Subject: Underwater inspection vehicle for colleges and waterworks

We buy jointly for technical colleges and municipal waterworks, and will tender for a small tethered underwater inspection vehicle (ROV), 500 a year. Students will program it, so its control software must be open. The waterworks will inspect intakes, tanks and quay walls. Samples are tested against the figures below.

It must dive to 50 m in fresh and sea water at 0 to 30 °C, and work up to 50 m from its operator, who sees a live 1080p picture. He must be able to look 40 degrees up and down while the vehicle hovers, with at least 2,500 lumens at the light source. It should make 0.5 m/s ahead in still water, hold its depth, turn on the spot, and survey for an hour at 0.3 m/s with its lights on. There is no mains supply at the waterside. If power fails, it must float up by itself.

One person carries it, so it may weigh 6.5 kg at most. It must fit our cases, which are 450 x 330 x 240 mm inside. Its handle must bear 100 N, and so must the tether's anchorage. For trim it must take the weights we stock: 200 g blocks of 50 x 35 x 12.9 mm with one M6 hole, in which the bolt's head is sunk.

Our staff are not specialists. They must be able to see water in the hull without opening it, cut all power from outside, and charge any battery without opening its housing. They must also be able to change a damaged drive or lamp with hand tools, without cutting a cable.

The builder is a small marine instrument workshop. Its moulding press takes pieces up to about 120 mm across, and two fitters do the final assembly.

**Design reasoning**

**One dry tube, and no power in the tether**

Fifty metres of water is 0.5 MPa. The other loads are modest: 100 N on the handle, 100 N on the tether, and whatever the thrusters push. For drag I take the whole front as a box of 0.29 x 0.21 m with a coefficient of 1.2. At 0.5 m/s that gives 0.5 x 1000 x 1.2 x 0.061 x 0.25 = 9 N, plus about 1 N of friction along the tether.

The first choice is where the power comes from. I want room for 29 A at 14.8 V, or 430 W. Sent down the tether at 48 V with a tenth lost, that needs two copper cores of about 5.1 mm² over 70 m, and a cable more than twice as thick as one that carries only data. The vehicle would spend its thrust on dragging it. So the battery goes on board: 14.8 V, 9 Ah, 133 Wh. The tether shrinks to 4 mm, with one twisted pair for a powerline modem and an aramid strength member. It has to be 70 m long, since the 50 m still noted in the model would leave nothing for the way from the water to the screen, nor for slack. I allow 10 m for each.

A second hull for the battery would double the large seals. One hull will do if its bore is 100 mm. The pack is 66 x 36 mm and hangs under a tray on the hull's axis, so its rounded corners reach a radius of 47.9 mm. A 90 mm bore would not take it.

The tube is clear polycarbonate, 110 mm outside with a 5 mm wall, because staff must see water inside. Aluminium would be stiffer but blind. Between the flange spigots 226 mm stand free. The usual short-tube formula, 2.42 E (t/D)^2.5 / [(1-ν²)^0.75 (L/D - 0.45 √(t/D))] with E = 2,300 MPa, gives 1.4 MPa. For a tube that is warm and slightly oval I estimate 0.86 MPa, still to be tested. Each end has an aluminium flange with two radial O-rings, squeezed from 2.5 to 2.0 mm. A moulded dome closes the bow and a flat cap the stern. Water presses both home with 0.5 x π/4 x 103² = 4.2 kN.

All eleven fittings sit in the rear cap: seven cables, depth sensor, relief vent, charging socket and rotary power switch. The tube therefore has no ports and slides off forward.

**Thrusters beside the hull**

Hovering and turning on the spot need separate control of heave, surge and yaw. Three thrusters would do, but a single lift thruster belongs on the centreline, where the hull is. I use a lift pair and a stern pair, one of each on either side. Behind the cap's fittings, the stern pair's 98.5 mm from nose to tail would make the vehicle 464 mm long, and the case has 450. Beside the hull, the half width adds up as 58 to the side plate, 8 of plate, 3 of mount and 76 of duct: 145 mm, or 290 in all.

Each motor is a potted outrunner that runs flooded and drives its propeller directly. A dry motor would need a rotating seal good for 0.5 MPa, four times over. At 500 rpm/V the motor gives 0.019 N m/A, so 6 A without end is 0.11 N m, for an estimated 13 N of thrust. For 10 s, 13 A gives 0.25 N m and 29 N. The stern pair's lasting 26 N stands against the 10 N needed. Thrust rests on the flanges of two polymer sleeves. The worst case is reverse, where 29 N on the shaft collar's 38 mm² is 0.8 MPa. The blades clear the duct by about 1.1 mm.

At 2,000 a year, and all below 120 mm, duct, motor base and nose cone earn moulds in polycarbonate. So do the propellers, 1,000 left-handed and 1,000 right-handed, so that each pair's torques cancel.

**A frame the router can make**

The side plates are 305 mm long, far beyond the press, so they are routed from 8 mm HDPE, which floats. A belly plate joins them, with a hatch through which the battery drops out. Two milled aluminium cradles carry the tube on nylon strip, and two PVC hoops hold it down through ribbed rubber. Brackets hold the rear cap in the frame, so the tray stays in line when the tube comes off. Hull fittings and lamp bodies are turned aluminium, and tray, deck and discs are laser-cut. The small odd shapes, such as lamp clamps, tether grip and camera mount, are printed in nylon, which at 500 or 1,000 a year saves their moulds.

The tether is held by a toothed grip on an aluminium bar between the skids. Pulled in line with the grip, the bar sees 13 MPa at 100 N and 195 MPa at the tether's 1.5 kN breaking load. Hauled straight up, it sees about 40 MPa at 100 N, since most of the pull then bends it the weak way. A slack loop behind it spares the resin seal.

**Looking up and down**

Nothing drives pitch, so the camera must tilt. A micro servo turns it directly, 45 degrees each way. The 22 g camera, some 20 mm ahead of its pivot, asks for about 0.004 N m, and the servo gives 0.06 without end. Two lamps flank the hull just behind the dome, each with a 1,500 lm LED on a solid aluminium bulkhead that the water cools. In air they dim themselves.

A bought single-board computer and an open-source flight controller leave the software to the students.

Without a modem, a screen and hand controls ashore, no operator can steer the vehicle or see what it sees. Each vehicle therefore comes with a bought shore set: a rugged notebook with a 1080p daylight screen and an open-source control program, a wired gamepad, and a second modem in a closed box, into which the tether plugs. The modem's 2 W are 0.4 A of the 0.5 A that a USB port gives, so the notebook feeds it. That leaves one battery ashore, specified for three hours and charged through the notebook's own socket.

**Floating level**

A cast foam float of 295 g at 0.2 g/cm³ displaces 1.48 litres, for 11.6 N of net lift above the hull. Four of the customer's weights hang low on the skids. I rate the vehicle at 5 kg, but my full sum with wiring and weights is 5.48 kg on 5.62 litres. That leaves about 1.3 N of lift in fresh water. The centre of buoyancy lies 23 mm above the centre of mass and 1.3 mm ahead of it, so the vehicle rests about 3 degrees bow-up.

**Cables, assembly and service**

Thruster and lamp cables pass through the side plates' windows, are tied to the rear posts and loop into the cap. Each is potted into its penetrator at the bench. The thrusters' plugs pass port and nut, and the lamps' small plugs give up their contacts. The fitters build thrusters, lamps and tray separately, then the frame. They fit the cables to the open cap, lower the tray in, load the battery, slide the tube on from the bow, test it under vacuum and add the float.

To open it, they take off the float, vent cap and rear lock screws, slacken the hoops and start the tube with a blade. To change a thruster or lamp they also take off the hoops and lift out the tray. That is slow, but no cable is cut.

**Check against the brief**

- 50 m depth, fresh and sea water: holds by calculation; to be pressure-tested. Besides the tube, the dome buckles at about 1.8 MPa, with four fifths taken off for flaws. The cap sees 37 MPa, or some 110 at its ports' edges, of the 240 at which it yields, and the toughened lamp glass 11 MPa.
- 50 m reach: missed with the model's 50 m of tether, which must become 70 m: 50 m in the water, 10 m from there to the screen and 10 m of slack.
- Live 1080p picture: the camera gives it and the shore set shows it, but the link over 70 m of tether is to be tested.
- Tilt: 45 degrees each way. Upward that is met. Downward the bow-up trim leaves about 42 against 40, and 1 mm more lengthwise between the centres of buoyancy and mass would take 2.5, so their spread has to be worked out. At full upward tilt the dome ring stands about 25 degrees above the picture's axis, so a wide lens will see it; the lens must be specified to see less than that above its axis.
- Light: met, 3,000 lm at the source.
- 0.5 m/s: 26 N against 10 N; to be tested.
- Holding depth and turning: sensor, controller and opposed stern pair provide them; to be tested.
- One hour: I allow 33 W for the thrusters, which push only about 4 N at 0.3 m/s. With lamps at 27 W and electronics at 10 W that is 70 W from 107 usable Wh, so about 1.5 h; to be tested.
- 0 to 30 °C: not shown for the electronics. The pack's capacity at 0 °C and the heat in the closed hull at 30 °C have to be worked out.
- Floating up: holds at the calculated mass, but with only 1.3 N in fresh water, an estimated 1.0 N at 50 m, and 0.2 N less at 30 °C; to be tested. The last 0.8 N are 80 g, or 1.5% of the mass. If the spread of mass and foam comes to more, the float must grow. In the sea the lift doubles to 2.7 N, but no weight may be added for it: one, which pulls 1.8 N under water, would raise the bow to 7 or 8 degrees and leave the camera less than 40 downward; two would sink the vehicle. A payload at the bow must leave some lift at 50 m, and is trimmed by moving one or both rear weights aft into the spare holes.
- Mass: met, 5.5 kg, or 6.4 kg with the 70 m of tether. The shore set, an estimated 3 kg, comes on top in a bag of its own.
- Case: met, about 390 mm over dome and cable loops, 290 wide, 209 high. The tether lies coiled in the 60 mm left at one end: 90 turns of 0.78 m need about 1,440 mm², and an oval coil 60 mm wide and 40 mm thick has 2,400.
- Handle, 100 N: the washers' seats hold by calculation; to be tested. The foam sees 50 N on 173 mm² at each handle washer and 25 N on 80 mm² at each float washer, 0.3 MPa in both cases, against the 0.9 MPa of water at its rated 90 m. The float's bending over the hull, where it is only 16 mm thick, and 10 mm over the hoops, must be worked out before release.
- Tether anchorage, 100 N: the bar holds, with about 40 MPa at worst against a yield of 240; the grip's hold on the jacket is to be tested.
- Stocked weights, visible water, outside switch, closed charging, open software: met.
- Changing drives and lamps uncut: met, though the hull must be opened.
- Two fitters, 500 a year: open. At some 1,600 hours each they have 6.4 working hours per vehicle, and the assembly has yet to be timed.

The weakest point is diving. The lift axes lie 14 mm ahead of the centre of mass, so I estimate that 26 N tips the bow by about 17 degrees, and a 10 s burst by 40 or more; to be tested. That stays open: the camera can tilt to hold the picture, but a burst uses up nearly all its travel, and the lamps do not follow. Before release the lift pair must move aft, nearer the centre of mass, or the flight controller must limit its thrust. The vehicle also cannot move sideways without turning.

The model below shows the tether only to just behind its boot, and leaves out the bought shore set.

design.py (build123d, millimetres) builds the pieces and their assembly, and ends with product, the parts list, where each made piece names the folder of its shop programs. Its other words: bodies: what moves as one, the first standing still; joins: how the copies of a body hold; joints: a tree, each at 0 in the pose drawn; holds_by: the pair that keeps a setting, or hand, or load; order: each copy with the way it comes from, and how far; show: about six seconds of the product at work; in_place: wound, tied or threaded where it sits; yearly: how many are made in a year; spec: the ratings, loads, sizes and flows of such a product; drives: what moves each axis; tools: tool points with their payload; balances: it walks, flies, swims or balances; harnesses: wires and cables with their ends, holds and runs, cut to length. Part 1 of 4:

FILE: design.py
"""Four-thruster inspection and teaching ROV. x to port, y aft, z up; y = 0 at the dome ring's face, z = 0 under the skids."""

import functools
from math import cos, hypot, radians, sin, tan

from build123d import *


# ---------------------------------------------------------------- standard sizes
PITCH = {2: 0.4, 2.5: 0.45, 3: 0.5, 4: 0.7, 6: 1, 10: 1.5}
CLEAR = {2: 2.4, 2.5: 2.7, 3: 3.4, 4: 4.5, 6: 6.6}
TAPPING_D, TAPPING_PILOT, TAPPING_CLEAR = 2.2, 1.8, 2.5
SUNK_HEAD_D, M3_SINK_D = 4.4, 6.8
LEAD_IN, EDGE_BREAK = 0.5, 0.3
DRAFT = 0.7
SCREWS = {
    "Ring screw": "ISO4762 M3x8", "Cap screw": "ISO4762 M3x10", "Pinch screw": "ISO7380 M4x16", "Side screw": "ISO7380 M4x14", "Bar screw": "ISO7380 M3x16",
    "Belly screw": "ISO4762 M4x25", "Ballast bolt": "ISO4762 M6x20", "Tether bolt": "ISO4762 M3x20", "Float screw": "ISO4762 M4x10", "Handle screw": "ISO7380 M6x30",
    "Foot screw": "ISO10642 M3x6", "Thruster screw": "ISO7380 M3x10", "Strut screw": "ISO7050 ST2.2x9.5 countersunk tapping screw",
    "Bracket screw": "ISO4762 M3x20", "Bracket bolt": "ISO4762 M4x16", "Stern screw": "ISO7380 M3x20", "Lamp lock screw": "ISO4026 M3x3", "Stop screw": "ISO10642 M3x6",
    "Collar screw": "ISO4026 M2.5x3", "Propeller screw": "ISO7380 M2.5x5", "Nose screw": "TAPPING 2.2x9.5", "Lamp screw": "ISO7380 M3x16", "Lug screw": "ISO7380 M3x12",
    "Disc screw": "ISO7380 M3x8", "Board screw": "ISO7045 M2.5x5", "Deck screw": "ISO7045 M2.5x6", "Module screw": "ISO7045 M2.5x8",
    "Mount screw": "TAPPING 2.2x9.5", "Idler screw": "TAPPING 2.2x9.5", "Servo screw": "TAPPING 2.2x6.5", "Horn screw": "ISO7045 M2x5", "Camera screw": "TAPPING 2.2x6.5"}
O_RINGS = {"Flange seal": (99, 2.5), "Face seal": (91, 2), "Port seal": (11, 1.5), "Lamp seal": (22, 1.5)}  # bore, cord
SMALL_WASHER, BROAD_WASHER = (3.2, 7, 0.5), (3.2, 9, 0.8)  # ISO 7089 and ISO 7093 M3
SIDE_WASHER, PINCH_WASHER = (4.3, 9, 0.8), (4.3, 8, 0.5)  # ISO 7089 and ISO 7092 M4

# ---------------------------------------------------------------- pressure hull
HULL_Z = 94
RING_D, RING_BORE, RING_T = 115, 92, 7
RING_PCD, RING_ANGLES = 106.7, (25, 72)  # eight screws, mirrored about both centre lines
RING_SPOT_D, RING_SPOT_DEPTH = 6, 3
DOME_R, DOME_WALL, DOME_CENTRE_Y = 45.5, 2.5, 3
DOME_RIM_D, DOME_RIM_T, DOME_SEAT_D = 100, 3, 100.4
TUBE_D, TUBE_BORE, TUBE_LEN = 110, 100, 272  # buckles at 1.43 MPa (0.86 if oval and warm) against 0.5 MPa at 50 m
TUBE_CHAMFER, BORE_RAMP = 0.8, 4  # lead the tube into its cradles and over the tray
SEAL_BORE, SEAL_BORE_LEN = 103, 27
MOUTH_D, MOUTH_LEN = 104.2, 10.5  # the O-rings pass the lock holes unsqueezed
FLANGE_LIP, FLANGE_BORE, SPIGOT_D, SPIGOT_LEN = 5, 86, 102.8, 23
GROOVE_ROOT_D, GROOVE_W, GROOVE_AT = 99, 3.3, (17, 22.2)  # for O-rings 99 x 2.5
FACE_GROOVE_D, FACE_GROOVE_W, FACE_GROOVE_DEPTH = 93, 2.8, 1.5  # for O-ring 91 x 2
LOCK_AT, LOCK_ANGLES, LOCK_HOLE_D, LOCK_DEPTH = 7.5, (105, 285), 4.5, 5  # lock screws, from the tube's end and round the flange
LOCK_SHOULDER, LOCK_HEAD, LOCK_THREAD = (4, 4), (6, 2, 2), 4  # diameter and length; diameter, height and key
PRY_W, PRY_DEPTH, PRY_R, PRY_CORNER = 14, 2, 52, 2.5  # notches for a blade that starts the tube off its O-rings
PRY_ANGLES = (138, 318)  # between two ring screws, and clear of the lock holes
POCKET_D, POCKET_CORNER, POCKET_MARGIN = 94, 5, 11  # pockets lighten the spigot; their corners are centred this many degrees from each tapped hole
CAP_T = 6
TUBE_Y = RING_T + FLANGE_LIP
CAP_Y = TUBE_Y + TUBE_LEN + FLANGE_LIP
STERN_Y = CAP_Y + CAP_T
PORT_D, PORT_SEAT_D, PORT_SEAT_DEPTH = 10.1, 14, 1.15  # M10 ports with O-ring 11 x 1.5
PORT_PITCH, LOW_PORTS = 21, (15, -30)  # room for a 16 mm socket
PORTS = {  # across and above the hull's axis
    **{(name, side): (side * k * PORT_PITCH, row * PORT_PITCH / 2) for name, k, row in (("lift", 0.5, -1), ("stern", 1.5, -1), ("lamp", 0.5, 1)) for side in (1, -1)},
    **{name: (k * PORT_PITCH, row * PORT_PITCH / 2) for name, k, row in (("vent", 1.5, 1), ("switch", 0, 3), ("charge", -1.5, 1))},
    "depth": LOW_PORTS, "tether": (-LOW_PORTS[0], LOW_PORTS[1])}
PEN_AF, PEN_HEX_H, PEN_NECK_D, PEN_H, PEN_THREAD = 16, 6, 13, 16, 14
PEN_BORE, PEN_POT_D, PEN_POT_DEPTH, PEN_RELIEF_D, PEN_RELIEF_W, PEN_SHANK = 6.2, 9, 14, 8.2, 2.5, 2
PEN_JACKET = 13  # each jacket ends this deep in the resin, which then closes round every core
MOTOR_CABLE_D, LAMP_CABLE_D, TETHER_D = 6, 4, 4
MOTOR_CORES, LAMP_CORES, TETHER_CORES = (3, 2, 1.5), (3, 1.3, 1.1), (2, 1, 0.8)  # count, diameter, radius on which they lie in the resin
CAPPED_PORT_H, PORT_KEY, RELIEF_HOLE_D = 28, 4, 2.5  # the caps of vent and charging socket stand clear above the penetrators
SWITCH_BODY_H, SWITCH_KNOB_D, SWITCH_KNOB_H = 8, 15, 10

# ---------------------------------------------------------------- frame
PLATE_T, PLATE_X = 8, 58
PLATE_OUT = PLATE_X + PLATE_T
PLATE_MID = PLATE_X + PLATE_T / 2
RAIL_Y, RAIL_Z = (6, 311), (79, 110)
SKID_Y, SKID_H = (25, 311), 42
POST_Y, REAR_POST_Y = (86, 108), (246, 291)
LIFT_SEAT_W, LIFT_SILL_W, LIFT_SEAT_Z = 42, 56, (67, 132)
PLATE_CORNER, PLATE_ROOT = 5, 3.5
TIE_Y, TIE_Z, TIE_PITCH, TIE_HOLE_D = 284, 36, 8, 3  # cable ties on the rear post
WINDOW_TIES = {"lift": (205, SKID_H - 6, SKID_H + 1), "lamp": (175, RAIL_Z[0] + 4, RAIL_Z[0] - 1)}  # y, hole, cable
CLAMP_Y, CLAMP_W, CLAMP_OUT_R, CLAMP_EAR_T, CLAMP_ROOT = (65, 264), 15, 61, 7, 2.2  # hoops over the tube; their ears seat on the rails
CLAMP_EAR_Z = RAIL_Z[1] + CLAMP_EAR_T
CLAMP_LINING, LINING_T, LINING_W, LINING_ANGLE = 2, 2.5, 12, 55  # room and free height: the ribs still press when the tube shrinks 0.25 at depth
LINING_BACK, LINING_RIB_W, LINING_RIBS, LINING_PITCH = 0.8, 1.2, 3, 4
CRADLE_OUT_R, CRADLE_FACE, CRADLE_SCREW, CRADLE_ROOT = 61.5, (-28, -8), -22, 3.2  # heights above the hull's axis
CRADLE_PLAY, CRADLE_TAPE, CRADLE_CHAMFER, TAPE_ANGLE = 0.3, 0.8, 1.5, 81  # a tube of up to 110.6 slides on the tape and meets no metal
CRADLE_R = TUBE_D / 2 + CRADLE_PLAY + CRADLE_TAPE
TAB_Y, TAB_Z = 48, HULL_Z + CRADLE_FACE[0]  # the rail deepens behind the lamp
PLATE_SLEEVE = (4.3, 6, PLATE_T)  # the cradles' screws tighten on metal, so their tips stay 1.6 off the tube
BELLY_Z, BELLY_Y, BELLY_SCREW_Y = 20, (85, 260), (99, 246)
BELLY_ARM, BELLY_WAIST, BELLY_TONGUE, BELLY_TONGUE_Y = 28, 84, 64, 71
HATCH_SIZE, HATCH_Y = (69, 148), 171  # the battery comes out through the belly plate
BELLY_DOWEL_X, BELLY_HOLE = 46, 19
BRACKET_T, BRACKET_X, BRACKET_RISE, BRACKET_BEVEL = 10, 46, (-33, 21.5), (6, 9)  # carry cap and tray between the side plates
BRACKET_FOOT_Z, BRACKET_SEAT_Z, CLOSE_FIT = 66, 58, 0.1
BRACKET_BOLT_X = 52.5  # outside the face seal; holds the cap in the frame while the tray is out
BRACKET_Y = STERN_Y + BRACKET_T / 2
BAR_SIZE, BAR_Y, BAR_Z, BAR_SCREWS, BAR_THREAD = (15, 6), 296, 29, 8, 9  # takes the tether's pull into both skids: 195 MPa when the tether breaks
TETHER_LOOP = 40  # the tether's slack is tied to the bar this far beside the grip
GRIP_ANGLE, GRIP_SIZE, GRIP_H = 30, (23, 26), 7.5  # the tether leaves upward and aft
GRIP_SEAT, GRIP_PLAY = 4.5, 0.3  # the fixed jaw straddles the bar
GRIP_BOLTS, GRIP_BOLT_Y, GRIP_GAP, GRIP_HEEL = 13, -2.5, 1, 1.5  # the gap lets the bolts set the grip
GRIP_SQUEEZE, GRIP_TOOTH, GRIP_TEETH, GRIP_PITCH = 0.7, 1.5, 5, 4  # the teeth press the jacket into the aramid braid
BOOT_COLLAR, BOOT_NECK, BOOT_LEN, BOOT_TIP_D = (10, 2.5), (8, 2), 22, 5.2
BALLAST_SIZE, BALLAST_CORNER, BALLAST_ROUND = (50, 35, 12.9), 9, 6  # standard 200 g block
BALLAST_HEX, BALLAST_FLOOR = 10.4, 4.9
BALLAST_Y, BALLAST_Z, TRIM_HOLE = (56, 159), 20, (216, 18)  # spare hole to trim against a payload at the bow
DOWEL_D, DOWEL_Z = 6, 104
PLATE_INSERT_D, PLATE_INSERT_LEN, PLATE_INSERT_PILOT = 5, 8, 4.2  # self-tapping inserts for thrusters and lamps

# ---------------------------------------------------------------- float and handle
FLOAT_Y, FLOAT_W, FLOAT_BOW_W, FLOAT_TOP = (6, 314), 182, 175, 166
FLOAT_EDGE_Z, FLOAT_KNEE, FLOAT_KNEE_R = 145, (69, 128), 20
FLOAT_CORNER, FLOAT_ROUND, FLOAT_RIM_ROUND, FLOAT_DRAFT = 19, 14, 3, 1.5
NOTCH_X, NOTCH_Y, NOTCH_R, NOTCH_BLEND = 109, 143, 41, 16
RELIEF_Y, RELIEF_Z, RELIEF_SLOPE, RELIEF_R = (90, 238), 132, 16, 6
FLOAT_BORE, FLOAT_GAP, EAR_NOTCH_Z = 117, 1, 120.5
TUNNEL_D, TUNNEL_Y, TUNNEL_RAMP = 112, (23, 248), 3  # between the flanges the float comes close to the tube
FLOAT_SCREW_Y, FLOAT_SPOT_D = (35, 279), 16
PILLAR_D, PILLAR_LEN, PILLAR_THREAD, PILLAR_HOLE = 6, 40, 10, 6.5  # the float's screws tighten on pillars, not on foam
FLOAT_SPOT_Z = RAIL_Z[1] + PILLAR_LEN
HANDLE_D, HANDLE_Y, HANDLE_SPAN, HANDLE_TOP, HANDLE_BEND, HANDLE_THREAD = 9, 160, 102, 209, 15, 13
COLLAR_D, COLLAR_H, COLLAR_BLEND, HANDLE_SPOT_D, HANDLE_SPOT_Z = 16.5, 6, 1.5, 20, 156
WIDE_WASHER, FLOAT_WASHER = (6.4, 18, 1.6), (4.3, 12, 1)  # ISO 7093 M6 and M4
HANDLE_SLEEVE, SLEEVE_HOLE = (6.4, 10, FLOAT_TOP + COLLAR_H - HANDLE_SPOT_Z), 10.2  # bonded in; takes the screw's preload
HANDLE_Z = FLOAT_TOP + COLLAR_H + WIDE_WASHER[2]

# ---------------------------------------------------------------- thruster: z along the flow from the duct's inlet, foot toward -x
THRUSTER_X, LIFT_Y, LIFT_Z, STERN_INLET_Y, STERN_Z = 107, 137, 79, 223, 95
DUCT_LEN, DUCT_R, DUCT_OUTLET_R, DUCT_LIP = 45, 36.4, 35.3, 1.1
DUCT_THROAT_R, DUCT_THROAT_Z, DUCT_BELL = 33, 33, 1.6
BAND_H, BAND_STEP, RIB_R, RIB_END = 13.5, 0.2, 37.4, 43
SCREW_PAD_W, THIN_RIB_W, THIN_RIB_ANGLE, WIDE_RIB_W = 8, 1.4, 6.5, 4.4
FOOT_R, FOOT_W, FOOT_LEN, FOOT_HOLES, FOOT_POCKET = 38, 26, 36, 17, 6.5
INSERT_D, INSERT_LEN = 4, 4
BODY_R, SHELL, TAIL_TIP_Z, NOSE_TIP_Z = 15, 2, 67.5, -31
VANE_T, VANE_TOP_T = 2.4, 1.1
HUB_Z, STRUT_T, STRUT_SCREW_Z = (4, 11), 3, 7.5
STRUT_SCREW_ANGLES, STRUT_SCREW_R = (0, 90, 270), RIB_R - 0.1  # none under the foot, so the motor comes out with the mount left on
STRUT_FOOT, STRUT_PILOT_DEPTH = (8, 4.6), 8
SLOT_DEPTH, SLOT_PLAY, SLOT_DRAFT = 1, 0.05, 2  # the struts seat in four slots of the duct
NOSE_LUG, NOSE_DRAIN_D = (2, 1.6, 1.6), 2.5  # height, depth and width of the lugs that centre the nose
STEM_D, STEM_END_Z = 8.9, 26  # bearing tube
STEM_RIBS, STEM_RIB_W, STEM_RIB_PLAY, STEM_RIB_END_Z = 3, 0.5, 0.02, 24  # straight ribs centre the stator on the drafted tube; the glue lies between them
BUSH, BUSH_PRESS = (4, 5.5, 4, 9.5, 0.75), 0.04  # bore, outside, length, flange, flange thickness
NOSE_SCREW_R, NOSE_BOSS_D, NOSE_SPOT_D, NOSE_FLOOR, NOSE_SKIRT = 9.5, 7.2, 4.6, 3, 15
CABLE_Z, LEAD_R, LEAD_D = -14, 8.6, 5.4
NOSE_RESIN_Z, NOSE_JACKET_X = -7, -2  # the jacket ends in resin that fills the nose
STATOR_D, STATOR_BORE, STATOR_LEN, STATOR_STACK, STATOR_TEETH = 22, 9, 14.5, 10, 9
ROTOR_D, ROTOR_BORE, MAGNET_BORE, MAGNETS, ROTOR_Z = 27, 25.4, 22.6, 12, (12, 28.5)
ROTOR_CAP_Z, ROTOR_BOSS_D, ROTOR_BOSS_Z, PROP_SCREW_R = (26.8, 30.5), 8, 35, 8
FLUSH_D, FLUSH_R = 3, 9.5  # let air out of the rotor, and water past bearing and winding
SHAFT_D, SHAFT_PLAY, SHAFT_PRESS, SHAFT_START_Z, SHAFT_FLAT, SHAFT_FLAT_LEN = 4, 0.05, 0.03, -3, 0.4, 4
SHAFT_COLLAR, END_PLAY = (8, 5), 0.1  # DIN 705 A4
COLLAR_Z = HUB_Z[0] - BUSH[4] - END_PLAY - SHAFT_COLLAR[1] / 2
PROP_R, PROP_Z, PROP_HUB_R, PROP_DRAFT, PROP_BORE, BLADES = 32, (11.7, 32.3), 14.8, 1.5, 27.1, 3
LEFT_HAND, RIGHT_HAND = 1, -1  # the way a propeller turns about z to drive water along z
BLADE_Z, BLADE_EDGE, BLADE_LAND = 21.5, 0.8, 1.1
BLADE_ROWS = ((9, 15, 13, 2.6), (21, 25, 11, 2.1), (33, 20, 5.5, 1.4))  # radius, width, rise, thickness: 56 mm pitch
MOUNT_T = THRUSTER_X - FOOT_R - PLATE_OUT
LIFT_HOLES, LIFT_HOLE_Z, LIFT_EDGE = (42, 32), (-5, 48), 4.5  # a driver passes the nose cone to the lower pair
STERN_HOLES, STERN_HOLE_Z, STERN_EDGE = 16, (-36, BRACKET_Y - STERN_INLET_Y), 6
STERN_WINDOW_W, STERN_WINDOWS = 14, ((-29, 6), (39, 70))

# ---------------------------------------------------------------- lamp: z aft from the bezel's face
LAMP_X, LAMP_Y, LAMP_Z = 85, 29, 98
BEZEL_D, BEZEL_LEN, BEZEL_MOUTH, BEZEL_LIP, BEZEL_THREAD, BEZEL_CHAMFER = 34, 13, 24, 1.6, 28, 1.2
GLASS_D, GLASS_T, GLASS_Z = 26.5, 3, 3.2  # passes the 27 core of the bezel's M28 x 1
BEZEL_RING = (21.5, 26, 2)  # flat, squeezed to 1.6
LAMP_FACE_Z = GLASS_Z + GLASS_T
LAMP_D, LAMP_END_Z, LAMP_THREAD_PITCH, LAMP_RELIEF = 30.5, 44, 1, 2
BARREL_GROOVES, BARREL_GROOVE_W, BARREL_GROOVE_DEPTH = (15, 28), 1.5, 0.6
REFLECTOR_D, REFLECTOR_MOUTH, REFLECTOR_THROAT = 21, 19, 13
LAMP_SEAT_D, LAMP_SEAT_DEPTH = 25, 1.15  # for O-ring 22 x 1.5
LED_D, LED_T, LED_Z, LED_PACKAGE, LED_LENS_R = 20, 1.6, 12.5, (7, 0.8), 3.2  # the lens stays 0.7 off the glass
LED_WIRE_R, LED_WIRE_HOLE, LED_PAD = 7.4, 4, (6.5, 3)  # the leads leave pads on the front and pass a notch in the board
LED_RING = (18, 21, 2)  # holds the reflector off the pads
BULKHEAD_T, LAMP_ROOM_D, DRIVER_Z, DRIVER_D, DRIVER_SEAT_D = 3.5, 19, 20, 22, 22.4
DRIVER_HOLE_R, DRIVER_SOCKET = 6, (8, 4.5, 6)
LAMP_CAP_Z, LAMP_GROOVE = (31, 55), (22.7, 32.3, 2)  # the cap plugs in without turning
LAMP_MOUTH_D, LAMP_MOUTH_Z = 26, 36  # the O-ring passes the lock screws' holes unsqueezed
LAMP_LOCK_Z, LAMP_LOCK_D, LAMP_LOCK_W = 39, 24, 3.2  # groove for two set screws, which the clamp covers
LAMP_CAP_ROOM, LAMP_GLAND, GLAND_WELL, GLAND_JACKET = (18, 45), (9, 3), (7, 10), 9
GLAND_Z = LAMP_CAP_Z[1] + LAMP_GLAND[1]
LAMP_CLAMP_D, LAMP_CLAMP_W, LAMP_CLAMP_DROP, LAMP_CLAMP_EAR = 35, 10, 28, (-6, 7)  # the ears' outer faces, outboard of the lamp's axis
LAMP_CLAMP_SLIT, LAMP_PINCH_DROP, LAMP_NUT_POCKET = (0, 2), 22.5, (5.8, 2.5)  # the slit stays open when the ring grips, also in a bore printed large
LUG_T, LUG_W, LUG_TOP, LUG_SCREWS, LUG_GAP = 5, 32, 86, 22, 10.5  # the clamp's foot straddles the cradle's screw

# ---------------------------------------------------------------- electronics tray, heights from the hull's axis
DISC_D, DISC_T, FRONT_DISC_Y = 98, 3, 55
GLIDE_T, GLIDE_LEG, GLIDE_ANGLE = 0.7, 3, 120  # nylon edging keeps the front disc off the tube's seal bore
REAR_DISC_Y = CAP_Y - FLANGE_LIP - SPIGOT_LEN - DISC_T
TRAY_Y = (FRONT_DISC_Y + DISC_T, REAR_DISC_Y)
TRAY_W, TRAY_T, TAB_X, TAB_W, TAB_PLAY = 94, 3, 41, 8, 0.4
ROD_AF, ROD_R, ROD_ANGLE, ROD_STUD, ROD_RELIEF, ROD_THREAD = 5.5, 45.8, 20, 8, 2, 7
ROD_TIE_Y, TETHER_TAIL = (100, 160, 215), 42
BATTERY_SIZE, BATTERY_Y, BATTERY_ROUND = (66, 145, 36), 62, 4
LINER, BUMPER = (*BATTERY_SIZE[:2], 1), (50, 24, 2)  # foam between the pack and the tray, and the front disc's screws
STRAP_Y, STRAP_W, STRAP_T = (80, 188), 15, 1.2
STOP_ANGLE, STOP_PAD, STOP_SCREWS, STOP_GAUGE = (15, 3), (50, 8, 2), 34, 9  # padded stop behind the pack, of angle 15 x 15 x 3
STOP_Y = BATTERY_Y + BATTERY_SIZE[1] + STOP_PAD[2] + STOP_ANGLE[1]
STANDOFF_AF, STANDOFF_STUD, STANDOFF_THREAD, LOW_STANDOFF, HIGH_STANDOFF, SPACER_H = 4.5, 5, 4, 5, 18, 3
BOARD_Z, BOARD_T = TRAY_T + LOW_STANDOFF, 1.6
COMPUTER_SIZE, COMPUTER_Y, COMPUTER_HOLES, COMPUTER_EDGE = (56, 85), 80, (49, 58), 3.5  # Raspberry Pi pattern
POWER_SIZE, POWER_CORNER, POWER_Y, POWER_HOLES = (76, 88), 3, 212, (68, 80)
ESC_SIZE, ESC_X, ESC_Y, ESC_PAD_Y = (14, 28, 6), {"lift": 14, "stern": 30}, 226, 215
ESC_SOCKET, ESC_SOCKET_Y, BULLET_PITCH = (12, 5, 3), 12, 4  # three 2 mm bullet sockets
XT60_Y, WIRE_HOLE_D, WIRE_PITCH = 236, 1.75, 5.4
MAIN_FUSE, FUSE_PEG_D = (-8, 23.5), 2.4
POWER_SOCKETS = {  # from the board's centre
    "network": (-32, -26), "pilot": (-13, -32), "outputs": (2, -32), "computer": (22, -34), "servo": (32, -26),
    ("lamp", 1): (24.5, 34.8), ("lamp", -1): (-24.5, 34.8), "switch": (10, 34.8), "leak": (-10, 36)}
TRAY_WINDOWS = ((0, 80, 44, 26), (0, 132.5, 66, 44), (0, 183, 44, 24), (0, 216.5, 79, 16), (0, XT60_Y + 1, 11, 20))  # x, y, width, length
DISC_RIM, DISC_SILL = 8, 7
DECK_W, DECK_T, DECK_Y = 42, 3, (62, 165)
DECK_Z = BOARD_Z + BOARD_T + HIGH_STANDOFF
MODULE_SIZE, MODULE_HOLES, NET_Y, MODEM_Y = (40, 28), (34, 22), 77, 109
MODULE_Z = DECK_Z + DECK_T + SPACER_H
PILOT_SIZE, PILOT_Y, PAD_W, PAD_T = (36, 36, 11), 145, 30, 2
PILOT_Z = DECK_Z + DECK_T + PAD_T
PROBE_SIZE, PROBE_X = (10, 4, 5), -6
RJ45_X, USB_X, GPIO_Y, GPIO_SIZE, GPIO_PLUG = -17.75, (1, 19), 132.5, (5, 51, 2.5), (25.8, 151.5)
PILOT_PORTS, PILOT_PORT_Z, TELEM_Y = {"power": -12, "outputs": 0.5, "depth": 12.5}, 6, 134
NET_PORTS, SOCKET_SIZE = {"computer": -8, "camera": 3}, (9.5, 4.5, 3.6)

# ---------------------------------------------------------------- camera, from its pivot
TILT_Y, TILT_POSE, TILT_RANGE = 29, 20, 45  # pivot and range
CAMERA_W, CAMERA_HOLES, CAMERA_AHEAD, CAMERA_RISE = 38, 34, 13, 4
CAMERA_SOCKET, CRADLE_BAR = (-6, 8), 5
FILTER_SOCKET, FILTER_SOCKET_AT, FOCUS_SCREW = (3.5, 4, 6), (16, 4), (3, 1.5)  # socket of the infrared filter; head of the screw that locks the lens
LENS_D, LENS_LEN = 14, 23
SERVO_SIZE, SERVO_X, SERVO_NOSE = (22.5, 22.8, 12.2), 1.5, 6
SERVO_EAR_X, SERVO_EAR_T, SERVO_EAR_SPAN, SERVO_HOLES = 20, 2, 32, 27.6
HORN_X, HORN_D, HORN_T, HORN_HOLES, SPLINE_D = 29, 17, 2.5, 13, 4.8
SERVO_MID = SERVO_SIZE[1] / 2 - SERVO_NOSE
CHEEK_T, IDLER_X, IDLER_WALL, IDLER_GAP, IDLER_BUSH = 2.5, -21, 6, 0.5, (2.4, 3.5, 3.5)
MOUNT_WALL, SERVO_WALL, MOUNT_FOOT, MOUNT_SCREW_X, MOUNT_SCREW_Z = 4, 5, (8, 10), (-8, 16), -13

AFT, FORE = Rot(-90, 0, 0), Rot(90, 0, 0)  # turn a piece's z aft or forward
SIDES = (1, -1)
THRUSTER_KEYS = [(kind, side) for kind in ("lift", "stern") for side in SIDES]
PORTWARD, STARBOARD, ASTERN, AHEAD, UP, DOWN = [1, 0, 0], [-1, 0, 0], [0, 1, 0], [0, -1, 0], [0, 0, 1], [0, 0, -1]
BASE = (Align.CENTER, Align.CENTER, Align.MIN)
TOP = (Align.CENTER, Align.CENTER, Align.MAX)


def polar(radius, angle):
    return radius * cos(radians(angle)), radius * sin(radians(angle))


def grid(width, length, x=0, y=0):
    return [(x + i * width / 2, y + k * length / 2) for k in (-1, 1) for i in SIDES]


def taper(length, angle=DRAFT):
    return length * tan(radians(angle))


RING_HOLES = [polar(RING_PCD / 2, pole + side * angle) for pole in (90, 270) for angle in RING_ANGLES for side in SIDES]
PORT_HOLES = [(x, -rise) for x, rise in PORTS.values()]  # the cap's y points down
CAP_HOLES = [(x, y) for x, y in RING_HOLES if abs(x) < BRACKET_X]
BRACKET_HOLES = sorted(RING_HOLES)[-2:]
ROD_ANGLES = [pole + side * ROD_ANGLE for pole in (0, 180) for side in SIDES]
ROD_HOLES = [polar(ROD_R, angle) for angle in ROD_ANGLES]
FLANGE_POSTS = sorted((*ROD_ANGLES, *LOCK_ANGLES))
FLANGE_POCKETS = [(a + POCKET_MARGIN, b - POCKET_MARGIN) for a, b in zip(FLANGE_POSTS, [*FLANGE_POSTS[1:], FLANGE_POSTS[0] + 360])]
FLUSH_HOLES = [polar(FLUSH_R, angle) for angle in range(45, 360, 90)]
FOOT_PATTERN = grid(FOOT_HOLES, FOOT_HOLES, y=DUCT_LEN / 2)
LIFT_PATTERN = [(side * apart / 2, z) for apart, z in zip(LIFT_HOLES, LIFT_HOLE_Z) for side in SIDES]
STERN_PATTERN = [(side * STERN_HOLES / 2, z) for z in STERN_HOLE_Z for side in SIDES]
STERN_SEATS = [(STERN_INLET_Y + y, STERN_Z + z) for z, y in STERN_PATTERN]
INSERT_PATTERN = [(LIFT_Y + y, LIFT_Z + z) for y, z in LIFT_PATTERN] + STERN_SEATS[:2]
BRACKET_THREADS = {3: [z - HULL_Z for _, z in STERN_SEATS[2:]], 4: [BRACKET_FOOT_Z - HULL_Z]}  # size: heights above the hull's axis
BELLY_DOWELS = [(side * BELLY_DOWEL_X, y) for y in BELLY_SCREW_Y for side in SIDES]
STOP_PATTERN = [(x, STOP_Y - STOP_GAUGE) for x in (-STOP_SCREWS / 2, STOP_SCREWS / 2)]
FLOAT_PATTERN = [(side * PLATE_MID, y) for y in FLOAT_SCREW_Y for side in SIDES]
CRADLE_PATTERN = [(y, HULL_Z + CRADLE_SCREW) for y in CLAMP_Y]
LUG_PATTERN = [(y, HULL_Z + CRADLE_SCREW) for y in (CLAMP_Y[0] - LUG_SCREWS / 2, CLAMP_Y[0] + LUG_SCREWS / 2)]
BAR_PATTERN = [(BAR_Y + y, BAR_Z + z) for y, z in (polar(side * BAR_SCREWS / 2, GRIP_ANGLE) for side in SIDES)]
BAR_TIE_HOLES = [side * TETHER_LOOP + k * TIE_PITCH / 2 for side in SIDES for k in SIDES]
RAIL_DOWEL_Y = (*FLOAT_SCREW_Y, *CLAMP_Y)
TUBE_LOCKS = [(turn * angle, z) for turn, z in ((1, LOCK_AT), (-1, TUBE_LEN - LOCK_AT)) for angle in LOCK_ANGLES]  # the flanges face each other
COMPUTER_PATTERN = grid(*COMPUTER_HOLES, y=COMPUTER_Y + COMPUTER_SIZE[1] - COMPUTER_EDGE - COMPUTER_HOLES[1] / 2)
CAMERA_PATTERN = grid(CAMERA_HOLES, CAMERA_HOLES, y=CAMERA_RISE)
MOUNT_PATTERN = [(x, MOUNT_SCREW_Z) for x in MOUNT_SCREW_X]
POWER_PATTERN = grid(*POWER_HOLES, y=POWER_Y)
MODULE_PATTERN = grid(*MODULE_HOLES, y=NET_Y) + grid(*MODULE_HOLES, y=MODEM_Y)
SIDE_HOLES = {  # diameter: places along and up the side plate
    CLEAR[4]: [(y, BELLY_Z + PLATE_T / 2) for y in BELLY_SCREW_Y],
    CLEAR[6]: [*[(y, BALLAST_Z) for y in BALLAST_Y], TRIM_HOLE],
    DOWEL_D + CLOSE_FIT: [(y, DOWEL_Z) for y in RAIL_DOWEL_Y] + CRADLE_PATTERN,
    PLATE_INSERT_PILOT: INSERT_PATTERN + LUG_PATTERN,
    3 + CLOSE_FIT: [(BRACKET_Y, HULL_Z + rise) for rise in BRACKET_THREADS[3]] + BAR_PATTERN,
    4 + CLOSE_FIT: [(BRACKET_Y, BRACKET_FOOT_Z)],
    TIE_HOLE_D: [(TIE_Y, TIE_Z + k * TIE_PITCH) for k in range(4)] + [tie[:2] for tie in WINDOW_TIES.values()]}


# ================================================================ sketch and feature helpers
def outline(points, plane=Plane.XY):
    """A closed sketch through (x, y) or (x, y, corner radius)."""
    corners = [p[:2] for p in points]
    if sum(a[0] * b[1] - a[1] * b[0] for a, b in zip(corners, corners[1:] + corners[:1])) < 0:
        corners.reverse()
    with BuildSketch(plane) as sketch:
        Polygon(*corners, align=None)
        for x, y, radius in (p for p in points if len(p) > 2):
            fillet(sketch.vertices().sort_by_distance((x, y, 0))[0], radius)
    return sketch.sketch


def half_section(*points):
    """A turned piece's section through (radius, z)."""
    return outline(points, Plane.XZ)


def mirrored(points):
    return [*points, *[(-p[0], *p[1:]) for p in reversed(points)]]


def rod(d, start, end, mode=Mode.ADD):
    start, end = Vector(start), Vector(end)
    with Locations(Plane(start, z_dir=end - start)):
        Cylinder(d / 2, (end - start).length, align=BASE, mode=mode)


def hole(d, start, end):
    rod(d, start, end, Mode.SUBTRACT)


def cone(d, end_d, start, end, mode=Mode.ADD):
    start, end = Vector(start), Vector(end)
    with Locations(Plane(start, z_dir=end - start)):
        Cone(d / 2, end_d / 2, (end - start).length, align=BASE, mode=mode)


def block(xs, ys, zs, mode=Mode.ADD):
    with Locations((sum(xs) / 2, sum(ys) / 2, sum(zs) / 2)):
        Box(*(abs(b - a) for a, b in (xs, ys, zs)), mode=mode)


def about(size, centre=0):
    return centre - size / 2, centre + size / 2


def hexagon(across_flats, z=0, turn=0):
    with BuildSketch(Plane.XY.offset(z)) as sketch:
        RegularPolygon(across_flats / 2, 6, major_radius=False, rotation=turn)
    return sketch.sketch


def fin(angle, rows, mode=Mode.ADD):
    """A radial rib through rows of (z, inner radius, outer radius, width)."""
    loft([Rot(0, 0, angle) * outline([(r0, -w / 2), (r1, -w / 2), (r1, w / 2), (r0, w / 2)], Plane.XY.offset(z)) for z, r0, r1, w in rows], ruled=True, mode=mode)


# ================================================================ pressure hull
def make_hull_tube():
    """Cut from extruded tube, since a mould's draft would thin its ends"""
    r, seal = TUBE_BORE / 2, SEAL_BORE / 2
    end = [(TUBE_D / 2, TUBE_CHAMFER), (TUBE_D / 2 - TUBE_CHAMFER, 0), (MOUTH_D / 2 + LEAD_IN, 0), (MOUTH_D / 2, LEAD_IN), (MOUTH_D / 2, MOUTH_LEN),
           (seal, MOUTH_LEN + 3 * LEAD_IN), (seal, SEAL_BORE_LEN), (r, SEAL_BORE_LEN + BORE_RAMP)]
    with BuildPart() as tube:
        revolve(half_section(*end, *[(x, TUBE_LEN - z) for x, z in reversed(end)]), Axis.Z)
        for angle, z in TUBE_LOCKS:
            hole(LOCK_HOLE_D, (0, 0, z), (*polar(TUBE_D, angle), z))
    return tube.part


def make_flange():
    r, bore, spigot, root, end = RING_D / 2, FLANGE_BORE / 2, SPIGOT_D / 2, GROOVE_ROOT_D / 2, FLANGE_LIP + SPIGOT_LEN
    grooves = [p for z in GROOVE_AT for p in ((spigot, z), (root, z), (root, z + GROOVE_W), (spigot, z + GROOVE_W))]
    with BuildPart() as flange:
        revolve(half_section((bore, LEAD_IN), (bore + LEAD_IN, 0), (r - LEAD_IN, 0), (r, LEAD_IN), (r, FLANGE_LIP), (spigot, FLANGE_LIP),
                             *grooves, (spigot, end - 2 * LEAD_IN), (spigot - LEAD_IN, end), (bore, end)), Axis.Z)
        with BuildSketch():
            Circle((FACE_GROOVE_D + FACE_GROOVE_W) / 2)
            Circle((FACE_GROOVE_D - FACE_GROOVE_W) / 2, mode=Mode.SUBTRACT)
        extrude(amount=FACE_GROOVE_DEPTH, mode=Mode.SUBTRACT)
        with BuildSketch(Plane.XY.offset(FLANGE_LIP)):
            with Locations(*[Rot(0, 0, angle) * Pos(PRY_R + PRY_W / 2, 0) for angle in PRY_ANGLES]):
                RectangleRounded(PRY_W, PRY_W, PRY_CORNER)
        extrude(amount=-PRY_DEPTH, mode=Mode.SUBTRACT)
        with BuildSketch(Plane.XY.offset(end)):
            for first, last in FLANGE_POCKETS:
                with BuildLine(mode=Mode.PRIVATE):
                    middle = CenterArc((0, 0), POCKET_D / 2 - POCKET_CORNER, first, last - first)
                SlotArc(middle, 2 * POCKET_CORNER)
        extrude(amount=-SPIGOT_LEN, mode=Mode.SUBTRACT)
        for x, y in RING_HOLES:
            hole(3, (x, y, 0), (x, y, FLANGE_LIP))
        for x, y in ROD_HOLES:
            hole(3, (x, y, end), (x, y, end - ROD_THREAD))
        for angle in LOCK_ANGLES:
            hole(3, (*polar(r, angle), FLANGE_LIP + LOCK_AT), (*polar(spigot - LOCK_DEPTH, angle), FLANGE_LIP + LOCK_AT))
    return flange.part


def make_lock_screw():
    """Its shoulder tightens on the flange and stands in the tube's hole as a pin; the head stays 0.4 off the tube"""
    (pin_d, pin), (head_d, high, key) = LOCK_SHOULDER, LOCK_HEAD
    with BuildPart() as screw:
        rod(3, (0, 0, 0), (0, 0, -LOCK_THREAD))
        rod(pin_d, (0, 0, 0), (0, 0, pin))
        rod(head_d, (0, 0, pin), (0, 0, pin + high))
        chamfer(screw.edges().group_by(Axis.Z)[0] + screw.edges().group_by(Axis.Z)[-1], EDGE_BREAK)
        extrude(hexagon(key, pin + high), -0.6 * key, mode=Mode.SUBTRACT)
    return screw.part


def dome_section(radius, rim=None):
    """Half section of the dome's outside, with its rim, or of its room; z forward from the sealing face."""
    centre = RING_T - DOME_CENTRE_Y
    foot = [(rim, 0), (rim, DOME_RIM_T), (radius + taper(centre - DOME_RIM_T, 1), DOME_RIM_T)] if rim else [(radius + taper(centre, 1), 0)]
    with BuildSketch(Plane.XZ) as sketch:
        with BuildLine():
            Polyline((0, centre + radius), (0, 0), *foot, (radius, centre))
            CenterArc((0, centre), radius, 0, 90)
        make_face()
    return sketch.sketch


def make_dome():
    with BuildPart() as dome:
        revolve(dome_section(DOME_R, DOME_RIM_D / 2), Axis.Z)
        revolve(dome_section(DOME_R - DOME_WALL), Axis.Z, mode=Mode.SUBTRACT)
    return dome.part


def make_dome_ring():
    r, bore, seat, step = RING_D / 2, RING_BORE / 2, DOME_SEAT_D / 2, RING_T - DOME_RIM_T
    with BuildPart() as ring:
        revolve(half_section((bore, LEAD_IN), (bore + LEAD_IN, 0), (r - LEAD_IN, 0), (r, LEAD_IN), (r, RING_T - LEAD_IN), (r - LEAD_IN, RING_T),
                             (seat + EDGE_BREAK, RING_T), (seat, RING_T - EDGE_BREAK), (seat, step), (bore, step)), Axis.Z)
        for x, y in RING_HOLES:
            hole(CLEAR[3], (x, y, 0), (x, y, RING_T))
            hole(RING_SPOT_D, (x, y, 0), (x, y, RING_SPOT_DEPTH))
    return ring.part


def make_rear_cap():
    with BuildPart() as cap:
        Cylinder(RING_D / 2, CAP_T, align=BASE)
        chamfer(cap.edges().filter_by(GeomType.CIRCLE), LEAD_IN)
        for x, y in RING_HOLES:
            hole(CLEAR[3], (x, y, 0), (x, y, CAP_T))
        for x in about(2 * BRACKET_BOLT_X):
            hole(4, (x, 0, 0), (x, 0, CAP_T))
        for x, y in PORT_HOLES:
            hole(PORT_D, (x, y, 0), (x, y, CAP_T))
            hole(PORT_SEAT_D, (x, y, CAP_T), (x, y, CAP_T - PORT_SEAT_DEPTH))
    return cap.part


def bulkhead_body(neck_d, height):
    """M10 x 1.5 stem, hexagon and neck that all fittings of the cap share; z aft from the cap's face."""
    relief, stem, tip = PEN_RELIEF_D / 2, 10 / 2, 1
    revolve(half_section((0, -PEN_THREAD), (stem - tip, -PEN_THREAD), (stem, tip - PEN_THREAD), (stem, -PEN_SHANK - PEN_RELIEF_W), (relief, -PEN_SHANK - PEN_RELIEF_W),
                         (relief, -PEN_SHANK), (stem, -PEN_SHANK), (stem, 0), (neck_d / 2, 0), (neck_d / 2, height - LEAD_IN), (neck_d / 2 - LEAD_IN, height), (0, height)), Axis.Z)
    extrude(hexagon(PEN_AF), PEN_HEX_H)


def make_penetrator():
    with BuildPart() as penetrator:
        bulkhead_body(PEN_NECK_D, PEN_H)
        hole(PEN_BORE, (0, 0, -PEN_THREAD), (0, 0, PEN_H))
        hole(PEN_POT_D, (0, 0, PEN_H - PEN_POT_DEPTH), (0, 0, PEN_H))
    return penetrator.part


def potting(well_d, well_depth, bore, length, jacket_d, jacket_depth, cores):
    """Resin as cured, z = 0 at its surface. It bonds to the roughened jacket, closes the jacket's end and surrounds each core.
    Behind the jacket each core is bared for 4 mm, staggered, and soldered solid, so that the resin seals on the metal itself"""
    count, core_d, core_r = cores
    with BuildPart() as resin:
        rod(well_d, (0, 0, 0), (0, 0, -well_depth))
        rod(bore, (0, 0, 0), (0, 0, -length))
        hole(jacket_d, (0, 0, 0), (0, 0, -jacket_depth))
        with PolarLocations(core_r, count):
            Hole(core_d / 2)
    return resin.part


def make_port_potting(jacket_d, cores):
    return potting(PEN_POT_D, PEN_POT_DEPTH, PEN_BORE, PEN_H + PEN_THREAD, jacket_d, PEN_JACKET, cores)


def make_depth_sensor():
    with BuildPart() as sensor:
        bulkhead_body(PEN_NECK_D, SWITCH_BODY_H)
        hole(3, (0, 0, SWITCH_BODY_H), (0, 0, PEN_HEX_H))
    return sensor.part


def capped_port():
    """Bulkhead with a tall neck and a fluted screw cap, which also takes a hexagon key."""
    bulkhead_body(PEN_NECK_D, CAPPED_PORT_H - SWITCH_KNOB_H)
    with BuildSketch(Plane.XY.offset(CAPPED_PORT_H)) as flutes:
        Circle(SWITCH_KNOB_D / 2)
        with PolarLocations(SWITCH_KNOB_D / 2 + 1, 8):
            Circle(2, mode=Mode.SUBTRACT)
    extrude(flutes.sketch, -SWITCH_KNOB_H)
    extrude(hexagon(PORT_KEY, CAPPED_PORT_H), -PORT_KEY, mode=Mode.SUBTRACT)


def make_charging_socket():
    with BuildPart() as socket:
        capped_port()
    return socket.part


def make_vent():
    """Blows off at 0.3 bar, a quarter of what the lock screws hold"""
    with BuildPart() as vent:
        capped_port()
        for angle in (0, 90):
            hole(RELIEF_HOLE_D, (*polar(-PEN_AF, angle), PEN_H - RELIEF_HOLE_D), (*polar(PEN_AF, angle), PEN_H - RELIEF_HOLE_D))
    return vent.part


def make_switch_body():
    with BuildPart() as body:
        bulkhead_body(PEN_NECK_D, SWITCH_BODY_H)
        hole(6, (0, 0, 0), (0, 0, SWITCH_BODY_H))
    return body.part


def make_switch_knob():
    with BuildPart() as knob:
        rod(SWITCH_KNOB_D, (0, 0, SWITCH_BODY_H), (0, 0, SWITCH_BODY_H + SWITCH_KNOB_H))
        with PolarLocations(SWITCH_KNOB_D / 2 + 1, 8):
            Cylinder(2, SWITCH_BODY_H + SWITCH_KNOB_H, align=BASE, mode=Mode.SUBTRACT)
        rod(5.9, (0, 0, 0), (0, 0, SWITCH_BODY_H))
    return knob.part


# ================================================================ frame
def side_plate_sketch():
    (bow, stern), (low, high), c, r = RAIL_Y, RAIL_Z, PLATE_CORNER, PLATE_ROOT
    (s0, s1), sill = about(LIFT_SEAT_W, LIFT_Y), LIFT_Y + LIFT_SILL_W / 2
    with BuildSketch() as sketch:
        add(outline([(SKID_Y[0], 0, c), (SKID_Y[1], 0, c), (SKID_Y[1], SKID_H, r), (REAR_POST_Y[1], SKID_H, r), (REAR_POST_Y[1], BRACKET_SEAT_Z, c), (stern, BRACKET_SEAT_Z, c), (stern, high, r),
                     (s1, high, c), (s1, LIFT_SEAT_Z[1], r), (s0, LIFT_SEAT_Z[1], r), (s0, high, c), (bow, high, r), (bow, low, r),
                     (TAB_Y, low, r), (TAB_Y, TAB_Z, r), (POST_Y[0], TAB_Z, c), (POST_Y[0], SKID_H, c), (SKID_Y[0], SKID_H, c)]))
        add(outline([(POST_Y[1], SKID_H, r), (REAR_POST_Y[0], SKID_H, r), (REAR_POST_Y[0], low, r), (sill, low, r), (sill, LIFT_SEAT_Z[0], r), (POST_Y[1], LIFT_SEAT_Z[0], r)]), mode=Mode.SUBTRACT)
    return sketch.sketch


def make_side_plate():
    """Lies flat: x runs aft and y up."""
    with BuildPart() as plate:
        extrude(side_plate_sketch(), PLATE_T)
        for d, places in SIDE_HOLES.items():
            with Locations(*places):
                Hole(d / 2)
        for y in RAIL_DOWEL_Y:
            hole(CLEAR[4], (y, RAIL_Z[1], PLATE_T / 2), (y, DOWEL_Z - DOWEL_D, PLATE_T / 2))
    return plate.part


def belly_plate_sketch():
    (front, rear), c, r = BELLY_Y, PLATE_CORNER, PLATE_ROOT
    with BuildSketch() as sketch:
        add(outline(mirrored([(BELLY_TONGUE / 2, BELLY_TONGUE_Y, r), (BELLY_TONGUE / 2, front, r), (PLATE_X, front), (PLATE_X, front + BELLY_ARM), (BELLY_WAIST / 2, front + BELLY_ARM, c),
                              (BELLY_WAIST / 2, rear - BELLY_ARM, c), (PLATE_X, rear - BELLY_ARM), (PLATE_X, rear)])))
        with Locations((0, HATCH_Y)):
            RectangleRounded(*HATCH_SIZE, r, mode=Mode.SUBTRACT)
    return sketch.sketch


def make_belly_plate():
    with BuildPart() as plate:
        extrude(belly_plate_sketch(), PLATE_T)
        with Locations(*BELLY_DOWELS):
            Hole((DOWEL_D + CLOSE_FIT) / 2)
        for side in SIDES:
            for y in BELLY_SCREW_Y:
                hole(CLEAR[4], (side * PLATE_X, y, PLATE_T / 2), (side * (PLATE_X - BELLY_HOLE), y, PLATE_T / 2))
    return plate.part


def cap_bracket_sketch():
    (low, high), (across, down) = BRACKET_RISE, BRACKET_BEVEL
    return outline([(BRACKET_X, low, 2), (PLATE_X, low, 2), (PLATE_X, high - down), (PLATE_X - across, high, 2), (BRACKET_X, high, 2)])


def make_cap_bracket():
    """Bolted to the rear cap, two of whose screws pass through it; x outboard and y up from the hull's axis"""
    with BuildPart() as bracket:
        extrude(cap_bracket_sketch(), BRACKET_T / 2, both=True)
        with Locations(*BRACKET_HOLES):
            Hole(CLEAR[3] / 2)
        with Locations((BRACKET_BOLT_X, 0)):
            Hole(CLEAR[4] / 2)
        for d, rises in BRACKET_THREADS.items():
            for rise in rises:
                hole(d, (BRACKET_X, rise, 0), (PLATE_X, rise, 0))
    return bracket.part


def hull_cradle_sketch():
    low, high = CRADLE_FACE
    with BuildSketch() as sketch:
        Circle(CRADLE_OUT_R)
        Rectangle(2 * PLATE_X, -2 * low)
        with Locations((0, high)):
            Rectangle(2 * PLATE_X, CRADLE_OUT_R, align=(Align.CENTER, Align.MAX), mode=Mode.INTERSECT)
        fillet([v for v in sketch.vertices() if abs(hypot(v.X, v.Y) - CRADLE_OUT_R) < 0.01], CRADLE_ROOT)
        with Locations((0, CRADLE_PLAY)):
            Circle(CRADLE_R, mode=Mode.SUBTRACT)
    return sketch.sketch


def make_hull_cradle():
    """Open saddle between the side plates, on which the tube slides; y up and z forward."""
    with BuildPart() as cradle:
        extrude(hull_cradle_sketch(), CLAMP_W / 2, both=True)
        cone(2 * (CRADLE_R - 1), 2 * (CRADLE_R + CRADLE_CHAMFER), (0, CRADLE_PLAY, CLAMP_W / 2 - CRADLE_CHAMFER - 1), (0, CRADLE_PLAY, CLAMP_W / 2), Mode.SUBTRACT)
        hole(4, (-PLATE_X, CRADLE_SCREW, 0), (PLATE_X, CRADLE_SCREW, 0))
    return cradle.part


def make_cradle_tape():
    """Covers the saddle and its lead-in"""
    (back, front), inner = about(CLAMP_W), CRADLE_R - CRADLE_TAPE
    knee = front - CRADLE_CHAMFER
    with BuildPart() as tape:
        revolve(outline([(CRADLE_R, back), (CRADLE_R, knee), (CRADLE_R + CRADLE_CHAMFER, front), (inner + CRADLE_CHAMFER, front), (inner, knee), (inner, back)],
                        Plane.XZ.rotated((0, 0, -90 - TAPE_ANGLE))), Axis.Z, 2 * TAPE_ANGLE)
    return tape.part


def hull_clamp_sketch():
    with BuildSketch() as sketch:
        Circle(CLAMP_OUT_R)
        with Locations((0, RAIL_Z[1] - HULL_Z)):
            Rectangle(2 * PLATE_OUT, CLAMP_OUT_R, align=(Align.CENTER, Align.MIN), mode=Mode.INTERSECT)
            Rectangle(2 * PLATE_OUT, CLAMP_EAR_T, align=(Align.CENTER, Align.MIN))
        fillet([v for v in sketch.vertices() if abs(hypot(v.X, v.Y) - CLAMP_OUT_R) < 0.01], CLAMP_ROOT)
        Circle(TUBE_D / 2 + CLAMP_LINING, mode=Mode.SUBTRACT)
    return sketch.sketch

def make_hull_clamp():
    """Goes on from above once the tube is in, and presses it into the cradle through its lining."""
    with BuildPart() as clamp:
        extrude(hull_clamp_sketch(), CLAMP_W / 2, both=True)
        for x in about(2 * PLATE_MID):
            hole(CLEAR[4], (x, 0, 0), (x, CLAMP_OUT_R, 0))
    return clamp.part


def make_clamp_lining():
    """The ribs are drawn at their free height"""
    seat = TUBE_D / 2 + CLAMP_LINING
    with BuildPart() as lining:
        with BuildSketch(Plane.XZ.rotated((0, 0, 90 - LINING_ANGLE))):
            with Locations((seat, 0)):
                Rectangle(LINING_BACK, LINING_W, align=(Align.MAX, Align.CENTER))
                with GridLocations(0, LINING_PITCH, 1, LINING_RIBS):
                    Rectangle(LINING_T, LINING_RIB_W, align=(Align.MAX, Align.CENTER))
        revolve(axis=Axis.Z, revolution_arc=2 * LINING_ANGLE)
    return lining.part


def make_tether_bar():
    """Flat bar along z, with x along the tether"""
    with BuildPart() as bar:
        Box(*BAR_SIZE, 2 * PLATE_X)
        for side in SIDES:
            for x in about(BAR_SCREWS):
                hole(3, (x, 0, side * PLATE_X), (x, 0, side * (PLATE_X - BAR_THREAD)))
        for z in about(GRIP_BOLTS):
            hole(3, (0, -BAR_SIZE[1], z), (0, BAR_SIZE[1], z))
        for z in BAR_TIE_HOLES:
            hole(TIE_HOLE_D, (0, -BAR_SIZE[1], z), (0, BAR_SIZE[1], z))
    return bar.part


def tether_channel():
    """Cuts the toothed groove along y, with a flared entry and the pocket for the boot's collar."""
    front, back = about(GRIP_SIZE[1])
    r, crest, neck = TETHER_D / 2, (TETHER_D - GRIP_SQUEEZE) / 2, back - BOOT_NECK[1]
    collar, middles = neck - BOOT_COLLAR[1], [GRIP_BOLT_Y + GRIP_PITCH * (k - (GRIP_TEETH - 1) / 2) for k in range(GRIP_TEETH)]
    teeth = [p for y in middles for p in ((r, y - GRIP_TOOTH), (crest, y - GRIP_TOOTH / 2), (crest, y + GRIP_TOOTH / 2), (r, y + GRIP_TOOTH))]
    revolve(outline([(0, front), (r + LEAD_IN, front), (r, front + LEAD_IN), *teeth, (r, collar), (BOOT_COLLAR[0] / 2, collar), (BOOT_COLLAR[0] / 2, neck),
                     (BOOT_NECK[0] / 2, neck), (BOOT_NECK[0] / 2, back), (0, back)]), Axis.Y, mode=Mode.SUBTRACT)


def make_tether_post():
    """The grip's fixed jaw, y along the tether. Its lips straddle the bar, so the pull does not rest on the bolts' preload"""
    with BuildPart() as post:
        with BuildSketch(Plane.XY.offset(GRIP_H)):
            RectangleRounded(*GRIP_SIZE, 2)
        extrude(amount=GRIP_GAP / 2 - GRIP_H)
        block(about(GRIP_SIZE[0]), about(BAR_SIZE[0] + GRIP_PLAY, GRIP_BOLT_Y), (GRIP_SEAT, GRIP_H), Mode.SUBTRACT)
        tether_channel()
        for x in about(GRIP_BOLTS):
            hole(CLEAR[3], (x, GRIP_BOLT_Y, 0), (x, GRIP_BOLT_Y, GRIP_H))
    return post.part


def make_tether_cap():
    """Rocks on its heel as the bolts draw it shut"""
    with BuildPart() as cap:
        with BuildSketch(Plane.XY.offset(-GRIP_H)):
            RectangleRounded(*GRIP_SIZE, 2)
        extrude(amount=GRIP_H - GRIP_GAP / 2)
        block((-GRIP_SIZE[0] / 2, GRIP_HEEL - GRIP_SIZE[0] / 2), about(GRIP_SIZE[1] / 2, GRIP_BOLT_Y), about(GRIP_GAP))
        tether_channel()
        for x in about(GRIP_BOLTS):
            hole(CLEAR[3], (x, GRIP_BOLT_Y, 0), (x, GRIP_BOLT_Y, -GRIP_H))
    return cap.part


def make_tether_boot():
    """z along the tether from the grip's mouth"""
    with BuildPart() as boot:
        rod(BOOT_COLLAR[0], (0, 0, -BOOT_NECK[1] - BOOT_COLLAR[1]), (0, 0, -BOOT_NECK[1]))
        rod(BOOT_NECK[0], (0, 0, -BOOT_NECK[1]), (0, 0, 0))
        cone(BOOT_COLLAR[0], BOOT_TIP_D, (0, 0, 0), (0, 0, BOOT_LEN))
        Hole(TETHER_D / 2)
    return boot.part


def make_ballast():
    with BuildPart() as ballast:
        with BuildSketch():
            RectangleRounded(*BALLAST_SIZE[:2], BALLAST_CORNER)
        extrude(amount=BALLAST_SIZE[2])
        fillet(ballast.edges().group_by(Axis.Z)[-1], BALLAST_ROUND)
        fillet(ballast.edges().group_by(Axis.Z)[0], 1)
        extrude(hexagon(BALLAST_HEX, BALLAST_FLOOR), BALLAST_SIZE[2], mode=Mode.SUBTRACT)
        Hole(CLEAR[6] / 2)
    return ballast.part


def make_cross_dowel():
    with BuildPart() as dowel:
        Cylinder(DOWEL_D / 2, PLATE_T)
        hole(4, (0, -DOWEL_D, 0), (0, DOWEL_D, 0))
        block(about(1), about(DOWEL_D), about(2, PLATE_T / 2), Mode.SUBTRACT)
    return dowel.part


# ================================================================ float and handle
def float_plan():
    """Plan at the height of the widest line, notched for the lift thrusters' jets."""
    with BuildSketch() as sketch:
        add(outline(mirrored([(FLOAT_BOW_W / 2, FLOAT_Y[0], FLOAT_CORNER), (FLOAT_W / 2, NOTCH_Y), (FLOAT_W / 2, FLOAT_Y[1], FLOAT_CORNER)])))
        with Locations(*[(side * NOTCH_X, NOTCH_Y) for side in SIDES]):
            Circle(NOTCH_R, mode=Mode.SUBTRACT)
        fillet([v for v in sketch.vertices() if 1 < abs(v.Y - NOTCH_Y) < NOTCH_R], NOTCH_BLEND)
    return sketch.sketch


@functools.cache
def float_top():
    """What the upper mould shapes: deck, sides and the handle's collars."""
    with BuildPart() as top:
        extrude(Pos(0, 0, HULL_Z) * float_plan(), FLOAT_TOP - HULL_Z)
        draft([f for f in top.faces() if abs(f.normal_at().Z) < 0.5], Plane.XY.offset(FLOAT_EDGE_Z), FLOAT_DRAFT)
        fillet(top.edges().group_by(Axis.Z)[-1], FLOAT_ROUND)
        for y in about(HANDLE_SPAN, HANDLE_Y):
            cone(COLLAR_D, COLLAR_D - 2 * taper(COLLAR_H, FLOAT_DRAFT), (0, y, FLOAT_TOP), (0, y, FLOAT_TOP + COLLAR_H))
        fillet([edge for edge in top.edges().filter_by(GeomType.CIRCLE) if abs(edge.radius - COLLAR_D / 2) < 0.01], COLLAR_BLEND)
        for x, y in FLOAT_PATTERN:
            cone(FLOAT_SPOT_D, FLOAT_SPOT_D - 2 * taper(FLOAT_TOP - FLOAT_SPOT_Z, FLOAT_DRAFT), (x, y, FLOAT_TOP), (x, y, FLOAT_SPOT_Z), Mode.SUBTRACT)
    return top.part
